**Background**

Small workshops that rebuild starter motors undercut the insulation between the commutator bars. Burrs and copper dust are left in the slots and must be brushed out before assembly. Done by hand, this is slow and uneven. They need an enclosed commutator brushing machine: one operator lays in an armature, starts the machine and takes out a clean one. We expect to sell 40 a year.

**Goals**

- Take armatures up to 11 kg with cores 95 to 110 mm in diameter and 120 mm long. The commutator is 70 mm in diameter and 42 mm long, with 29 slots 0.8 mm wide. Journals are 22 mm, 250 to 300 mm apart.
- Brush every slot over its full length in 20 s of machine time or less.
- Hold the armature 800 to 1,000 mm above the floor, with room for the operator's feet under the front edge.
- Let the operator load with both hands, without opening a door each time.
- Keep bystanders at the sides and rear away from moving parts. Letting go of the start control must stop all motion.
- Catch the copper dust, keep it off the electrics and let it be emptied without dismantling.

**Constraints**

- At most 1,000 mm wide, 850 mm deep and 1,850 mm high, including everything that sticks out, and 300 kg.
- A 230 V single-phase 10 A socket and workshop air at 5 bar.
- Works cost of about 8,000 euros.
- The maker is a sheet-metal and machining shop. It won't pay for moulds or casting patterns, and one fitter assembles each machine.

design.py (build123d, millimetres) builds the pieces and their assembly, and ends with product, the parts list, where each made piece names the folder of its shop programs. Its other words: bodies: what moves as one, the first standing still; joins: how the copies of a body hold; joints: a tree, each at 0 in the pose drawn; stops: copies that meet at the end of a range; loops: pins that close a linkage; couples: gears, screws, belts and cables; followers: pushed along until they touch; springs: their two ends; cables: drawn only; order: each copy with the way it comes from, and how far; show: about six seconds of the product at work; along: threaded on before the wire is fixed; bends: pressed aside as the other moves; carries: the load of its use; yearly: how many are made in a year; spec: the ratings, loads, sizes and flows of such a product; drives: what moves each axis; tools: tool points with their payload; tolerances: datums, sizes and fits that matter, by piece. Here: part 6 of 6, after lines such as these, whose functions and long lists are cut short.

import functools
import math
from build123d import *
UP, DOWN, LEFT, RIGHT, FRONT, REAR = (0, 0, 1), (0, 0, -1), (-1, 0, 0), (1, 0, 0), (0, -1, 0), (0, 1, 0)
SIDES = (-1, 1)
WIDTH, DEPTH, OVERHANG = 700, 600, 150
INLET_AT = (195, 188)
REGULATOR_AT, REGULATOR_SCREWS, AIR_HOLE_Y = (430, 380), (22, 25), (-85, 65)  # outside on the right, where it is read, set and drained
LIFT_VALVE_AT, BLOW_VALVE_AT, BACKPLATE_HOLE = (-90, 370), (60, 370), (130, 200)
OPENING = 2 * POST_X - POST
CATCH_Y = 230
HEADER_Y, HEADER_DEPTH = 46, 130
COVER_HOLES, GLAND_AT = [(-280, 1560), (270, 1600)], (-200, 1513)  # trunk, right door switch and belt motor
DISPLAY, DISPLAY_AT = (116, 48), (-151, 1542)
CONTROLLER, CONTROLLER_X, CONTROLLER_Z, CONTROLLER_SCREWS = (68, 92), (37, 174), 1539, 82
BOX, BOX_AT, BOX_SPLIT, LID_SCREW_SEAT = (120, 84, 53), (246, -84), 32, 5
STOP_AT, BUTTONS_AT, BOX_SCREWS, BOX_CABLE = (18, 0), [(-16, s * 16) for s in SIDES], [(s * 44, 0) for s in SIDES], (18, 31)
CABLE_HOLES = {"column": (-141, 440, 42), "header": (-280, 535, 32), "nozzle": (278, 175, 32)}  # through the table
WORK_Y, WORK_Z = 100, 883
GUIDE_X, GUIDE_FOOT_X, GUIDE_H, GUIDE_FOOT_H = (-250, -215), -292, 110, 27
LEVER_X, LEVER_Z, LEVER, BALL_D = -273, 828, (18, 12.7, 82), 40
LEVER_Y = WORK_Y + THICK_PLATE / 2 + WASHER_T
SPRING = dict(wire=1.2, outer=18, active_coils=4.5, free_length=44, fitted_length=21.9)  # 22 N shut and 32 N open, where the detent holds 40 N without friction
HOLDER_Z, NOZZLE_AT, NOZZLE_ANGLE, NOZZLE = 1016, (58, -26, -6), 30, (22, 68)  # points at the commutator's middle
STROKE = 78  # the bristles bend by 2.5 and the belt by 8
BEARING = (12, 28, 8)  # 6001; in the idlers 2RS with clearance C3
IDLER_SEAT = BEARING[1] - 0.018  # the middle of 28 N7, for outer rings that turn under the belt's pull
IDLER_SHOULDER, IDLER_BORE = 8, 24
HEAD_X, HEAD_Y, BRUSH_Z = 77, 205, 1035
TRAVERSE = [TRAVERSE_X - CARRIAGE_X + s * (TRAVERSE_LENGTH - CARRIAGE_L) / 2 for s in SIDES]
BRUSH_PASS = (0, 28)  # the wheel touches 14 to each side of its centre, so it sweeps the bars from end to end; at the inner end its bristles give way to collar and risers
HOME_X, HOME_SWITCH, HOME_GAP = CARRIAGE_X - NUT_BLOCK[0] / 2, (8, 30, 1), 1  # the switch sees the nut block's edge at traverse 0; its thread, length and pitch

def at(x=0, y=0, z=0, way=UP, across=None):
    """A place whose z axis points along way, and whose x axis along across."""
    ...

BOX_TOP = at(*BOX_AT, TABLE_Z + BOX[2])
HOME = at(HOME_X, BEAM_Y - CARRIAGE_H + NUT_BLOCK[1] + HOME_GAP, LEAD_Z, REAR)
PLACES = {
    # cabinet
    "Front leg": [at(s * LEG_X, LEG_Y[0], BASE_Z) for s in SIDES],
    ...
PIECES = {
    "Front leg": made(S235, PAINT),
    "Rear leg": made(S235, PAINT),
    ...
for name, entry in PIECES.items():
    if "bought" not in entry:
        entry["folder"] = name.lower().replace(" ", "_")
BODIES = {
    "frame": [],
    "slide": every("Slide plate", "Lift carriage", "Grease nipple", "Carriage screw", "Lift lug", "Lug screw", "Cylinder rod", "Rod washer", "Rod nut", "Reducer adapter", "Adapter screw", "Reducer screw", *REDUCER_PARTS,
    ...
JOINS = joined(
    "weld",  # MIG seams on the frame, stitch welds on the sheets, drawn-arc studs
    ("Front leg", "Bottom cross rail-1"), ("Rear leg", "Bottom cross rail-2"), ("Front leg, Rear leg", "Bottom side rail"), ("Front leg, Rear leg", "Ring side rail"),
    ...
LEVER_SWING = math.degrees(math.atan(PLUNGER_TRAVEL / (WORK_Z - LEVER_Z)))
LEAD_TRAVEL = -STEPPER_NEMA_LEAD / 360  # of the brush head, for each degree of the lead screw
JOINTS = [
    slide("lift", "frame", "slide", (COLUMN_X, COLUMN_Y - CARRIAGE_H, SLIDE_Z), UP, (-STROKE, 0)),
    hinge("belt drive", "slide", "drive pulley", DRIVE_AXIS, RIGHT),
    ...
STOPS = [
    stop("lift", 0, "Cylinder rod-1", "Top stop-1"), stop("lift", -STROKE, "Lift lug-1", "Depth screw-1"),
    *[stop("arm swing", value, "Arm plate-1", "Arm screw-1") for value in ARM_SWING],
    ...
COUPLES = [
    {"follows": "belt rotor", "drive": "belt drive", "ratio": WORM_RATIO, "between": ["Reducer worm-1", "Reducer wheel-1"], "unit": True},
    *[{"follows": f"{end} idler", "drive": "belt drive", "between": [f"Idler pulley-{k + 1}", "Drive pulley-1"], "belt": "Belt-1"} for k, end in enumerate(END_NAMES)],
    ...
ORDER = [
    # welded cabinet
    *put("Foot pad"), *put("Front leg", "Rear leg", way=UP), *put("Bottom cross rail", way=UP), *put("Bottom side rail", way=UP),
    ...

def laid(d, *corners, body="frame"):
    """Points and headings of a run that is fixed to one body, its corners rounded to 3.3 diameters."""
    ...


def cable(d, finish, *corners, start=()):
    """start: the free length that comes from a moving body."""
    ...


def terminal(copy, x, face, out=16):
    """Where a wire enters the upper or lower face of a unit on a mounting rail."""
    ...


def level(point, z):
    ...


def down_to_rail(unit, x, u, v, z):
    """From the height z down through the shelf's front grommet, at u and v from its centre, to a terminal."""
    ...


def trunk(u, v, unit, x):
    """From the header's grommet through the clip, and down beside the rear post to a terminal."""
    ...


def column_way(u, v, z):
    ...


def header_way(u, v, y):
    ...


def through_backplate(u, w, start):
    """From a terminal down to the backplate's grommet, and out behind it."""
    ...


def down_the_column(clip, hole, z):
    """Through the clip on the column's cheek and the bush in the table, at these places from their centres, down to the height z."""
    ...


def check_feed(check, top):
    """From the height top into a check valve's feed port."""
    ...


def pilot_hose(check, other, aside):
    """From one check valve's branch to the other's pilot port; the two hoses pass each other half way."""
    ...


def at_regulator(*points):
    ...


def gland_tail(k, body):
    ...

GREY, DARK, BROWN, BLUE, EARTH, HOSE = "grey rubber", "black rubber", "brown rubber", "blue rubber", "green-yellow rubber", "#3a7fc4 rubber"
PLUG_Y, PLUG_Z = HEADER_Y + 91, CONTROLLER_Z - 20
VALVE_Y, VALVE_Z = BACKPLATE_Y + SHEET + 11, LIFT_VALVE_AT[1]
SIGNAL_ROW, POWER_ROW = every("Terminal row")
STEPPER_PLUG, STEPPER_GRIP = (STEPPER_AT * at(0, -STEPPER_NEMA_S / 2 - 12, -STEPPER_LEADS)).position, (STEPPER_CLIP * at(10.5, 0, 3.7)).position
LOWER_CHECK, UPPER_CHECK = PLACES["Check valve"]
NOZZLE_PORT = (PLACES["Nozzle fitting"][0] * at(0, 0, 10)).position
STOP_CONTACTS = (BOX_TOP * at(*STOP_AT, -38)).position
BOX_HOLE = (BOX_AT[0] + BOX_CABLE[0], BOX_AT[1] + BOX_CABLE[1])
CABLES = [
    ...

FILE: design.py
    cable(3, DARK, *through_backplate(-10, -3, terminal(SIGNAL_ROW, 44, DOWN, 8)), *at_regulator((AIR_HOLE_Y[0], -8, -60), (AIR_HOLE_Y[0], -8, 15), (AIR_HOLE_Y[0], -19, 35), (-42, -19, 35))),
    # speed controllers and display
    cable(7, GREY, (CONTROLLER_X[0] - 14, PLUG_Y, PLUG_Z + 6), (-60, PLUG_Y, PLUG_Z + 6), header_way(2.8, -4.5, PLUG_Y), *trunk(2.8, -4.5, POWER_ROW, -10)),
    cable(9, GREY, (CONTROLLER_X[1] - 14, PLUG_Y, PLUG_Z), (130, PLUG_Y, PLUG_Z), (70, PLUG_Y, 1565), header_way(-5, 0, PLUG_Y), *trunk(-5, 0, POWER_ROW, -24)),
    cable(5, GREY, (DISPLAY_AT[0], HEADER_Y + 70, DISPLAY_AT[1]), (DISPLAY_AT[0], 155, DISPLAY_AT[1]), header_way(1.5, 5.5, 155), *trunk(1.5, 5.5, SIGNAL_ROW, -42)),
    # door switches
    cable(4, GREY, (12 - OPENING / 2, CATCH_Y, 1590), (-270, CATCH_Y, 1590), *trunk(-3.3, 7, SIGNAL_ROW, -32)),
    cable(4, GREY, (OPENING / 2 - 12, CATCH_Y, COVER_HOLES[1][1]), *[(COVER_HOLES[1][0], y, COVER_HOLES[1][1]) for y in (CATCH_Y, 160)], (-230, 160, COVER_HOLES[1][1]), header_way(6.3, 2.6, 160), *trunk(6.3, 2.6, SIGNAL_ROW, -22)),
    # stop button, and the cores that go on to the start and reset buttons
    cable(6, GREY, STOP_CONTACTS + Vector(0, 7, 6), level(BOX_HOLE, STOP_CONTACTS.Z + 6), level(BOX_HOLE, 710), *down_to_rail(SIGNAL_ROW, 20, 8, -9, 710)),
    *[cable(2, BLUE, STOP_CONTACTS + Vector(-8, y / 5 + s, s - 3), (BOX_AT[0] + x, BOX_AT[1] + y + 3 * s, STOP_CONTACTS.Z + s - 3), (BOX_TOP * at(x, y + 3 * s, -28)).position) for x, y in BUTTONS_AT for s in SIDES],
    # belt motor, brush motor, traverse motor and home switch, each with a free loop for the stroke
    cable(8, GREY, (-232, 390, 1380), (-232, 390, GLAND_AT[1]), *[(GLAND_AT[0], y, GLAND_AT[1]) for y in (235, PLUG_Y)], (CONTROLLER_X[0] - 14, PLUG_Y, PLUG_Z - 6),
          start=[*gland_tail(0, "slide"), ("slide", (-124, 185, 1317), (-0.97, 0, 0.24)), ("slide", (-222, 187, 1350), (-0.93, 0.1, 0.34)), ("slide", (-268, 225, 1368), (-0.35, 0.92, 0.17))]),
    cable(8, DARK, *down_the_column((-3, 0), (9, 5), 672), *down_to_rail(POWER_ROW, -40, 7, 9, 672), start=gland_tail(1, "brush head")),
    cable(5, DARK, *down_the_column((4.2, 1.5), (0, 0), 664), *down_to_rail("Stepper driver-1", 0, 1, 16, 664),
          start=[*laid(5, STEPPER_PLUG, level(STEPPER_PLUG, 1076), level(STEPPER_GRIP, 1076), level(STEPPER_GRIP, 1175), body="beam"), ("beam", (-36, 345, 1205), REAR)]),
    cable(3, DARK, *down_the_column((-0.3, -5.4), (-6, -5), 654), *down_to_rail(SIGNAL_ROW, 10, 16, 7, 654),
          start=[("beam", tuple((HOME * at(0, 0, HOME_SWITCH[1] + 4)).position), REAR), ("beam", (15, 365, 1195), (-0.8, 0.6, 0))]),
    # reed switches
    *[cable(3, DARK, (switch * at(0, 0, 1)).position, (switch * at(0, 0, 22)).position, column_way(u, v, switch.position.Z), column_way(u, v, z), *down_to_rail(SIGNAL_ROW, x, 14 + k, k - 1, z))
      for switch, u, v, z, x, k in zip(PLACES["Reed switch"], (-11, 9), (-2, -9), (650, 658), (-10, 0), (0, 3))],
    # air: inlet to regulator, regulator to valves, lift valve to both check valves and from each to the other's pilot, blow valve to the nozzle
    cable(8, HOSE, (18 - WIDTH / 2, *INLET_AT), (-280, *INLET_AT), *at_regulator((AIR_HOLE_Y[1], 0, -70), (AIR_HOLE_Y[1], 0, 35), (16, 0, 35))),
    *[cable(8, HOSE, *at_regulator((-36, 0, out), (AIR_HOLE_Y[0] + u, 0, out), (AIR_HOLE_Y[0] + u, 0, -90)), (160, y, z), (valve[0], y, z), (valve[0], VALVE_Y, z), (valve[0], VALVE_Y, VALVE_Z - 29))
      for out, u, y, z, valve in ((27, 5, 280, 275, LIFT_VALVE_AT), (43, -5, 260, 290, BLOW_VALVE_AT))],
    *[cable(6, HOSE, (LIFT_VALVE_AT[0] + x, VALVE_Y, VALVE_Z + 27), (LIFT_VALVE_AT[0] + x, VALVE_Y, z), column_way(u, v, z), column_way(u, v, top), *check_feed(check, top))
      for check, x, u, v, z, top in ((UPPER_CHECK, 8, -2, 9, 485, 920), (LOWER_CHECK, -8, 0, -10, 500, 895))],
    pilot_hose(LOWER_CHECK, UPPER_CHECK, 5), pilot_hose(UPPER_CHECK, LOWER_CHECK, -5),
    cable(6, HOSE, (BLOW_VALVE_AT[0], VALVE_Y, VALVE_Z + 27), (BLOW_VALVE_AT[0], VALVE_Y, 530), column_way(-12, -10, 530), column_way(-12, -10, 635),
          column_way(-12, -140, 635), (CABLE_HOLES["nozzle"][0], CABLE_HOLES["column"][1] - 140, 635),  # behind the chip tray
          level(CABLE_HOLES["nozzle"], 635), level(CABLE_HOLES["nozzle"], NOZZLE_PORT.Z), NOZZLE_PORT),
]

PASS_START, PASS_END = (x / LEAD_TRAVEL for x in BRUSH_PASS)

product = {
    "name": "Commutator brushing machine",
    "yearly": 40,
    "pieces": PIECES,
    "bodies": BODIES,
    "joins": JOINS,
    "joints": JOINTS,
    "stops": STOPS,
    "couples": COUPLES,
    "loops": [{"between": ["lever", "plunger"], "type": "slot", "at": (LEVER_X, LEVER_Y, WORK_Z), "axis": FRONT, "along": UP}],
    "followers": [{"joint": "detent", "between": ["Detent ball-1", "Plunger-1"], "toward": -1}],
    "springs": [{"copy": "Stop spring-1", "from": ["frame", (GUIDE_X[1], WORK_Y, WORK_Z)], "to": ["plunger", (GUIDE_X[1] + SPRING["fitted_length"], WORK_Y, WORK_Z)]}],
    "bends": [["Belt-1", "Armature core-1"]],
    "drives": [
        {"joint": "lift", "by": ["Cylinder body-1", "Cylinder rod-1"], "rated": 503, "peak": 628, "speed": 100},
        {"joint": "belt drive", "by": ["Motor stator-1", "Motor rotor-1"], "rated": 7, "peak": 9, "speed": 840},
        {"joint": "brush", "by": ["Motor stator-2", "Motor rotor-2"], "rated": 0.8, "peak": 1.1, "speed": 8400},
        {"joint": "lead screw", "by": ["Stepper stator-1", "Lead screw-1"], "rated": 0.13, "peak": 0.26, "speed": 2400},
    ],
    "tools": [{"on": "Brush arbor-1", "at": (HEAD_X, WORK_Y, BRUSH_Z), "payload_kg": 4}],
    "carries": [{"on": ["Vee plate-1", "Vee plate-2"], "newtons": 150}],
    "tolerances": {"Idler pulley": {"features": [{"at": (IDLER_SEAT / 2, 0, IDLER_SHOULDER + BEARING[2]), "size": "JS7"}]}},
    "cables": CABLES,
    "order": ORDER,
    "show": [
        {"move": {"stop lever": LEVER_SWING}, "seconds": 0.4},
        {"move": {"stop lever": 0, "lead screw": PASS_START}, "seconds": 0.4},
        {"move": {"lift": -STROKE, "brush": -720, "belt drive": 180}, "seconds": 1},
        {"move": {"belt drive": 850, "work.turn": -360, "brush": -3600, "lead screw": PASS_END}, "seconds": 2.2, "steady": True},
        {"move": {"belt drive": 180, "work.turn": 0, "brush": -6480, "lead screw": PASS_START}, "seconds": 2.2, "steady": True},
        {"move": {"lift": 0, "brush": -7200}, "seconds": 1},
    ],
    "spec": {
        "grams": 220000, "size": [None, None, 1650], "volts": 230, "watts": 500,
        "work": [{"drive": "lead screw", "by": "motor", "out": "traverse", "travel": TRAVERSE[1] - TRAVERSE[0], "newtons": 40, "rated": 130}],
        "flows": [{"of": "air", "bar": 5, "in": tuple(NOZZLE_PORT), "out": tuple((PLACES["Nozzle"][0] * at(0, 0, NOZZLE[1] - 2)).position), "bore": 2.5}],
    },
}
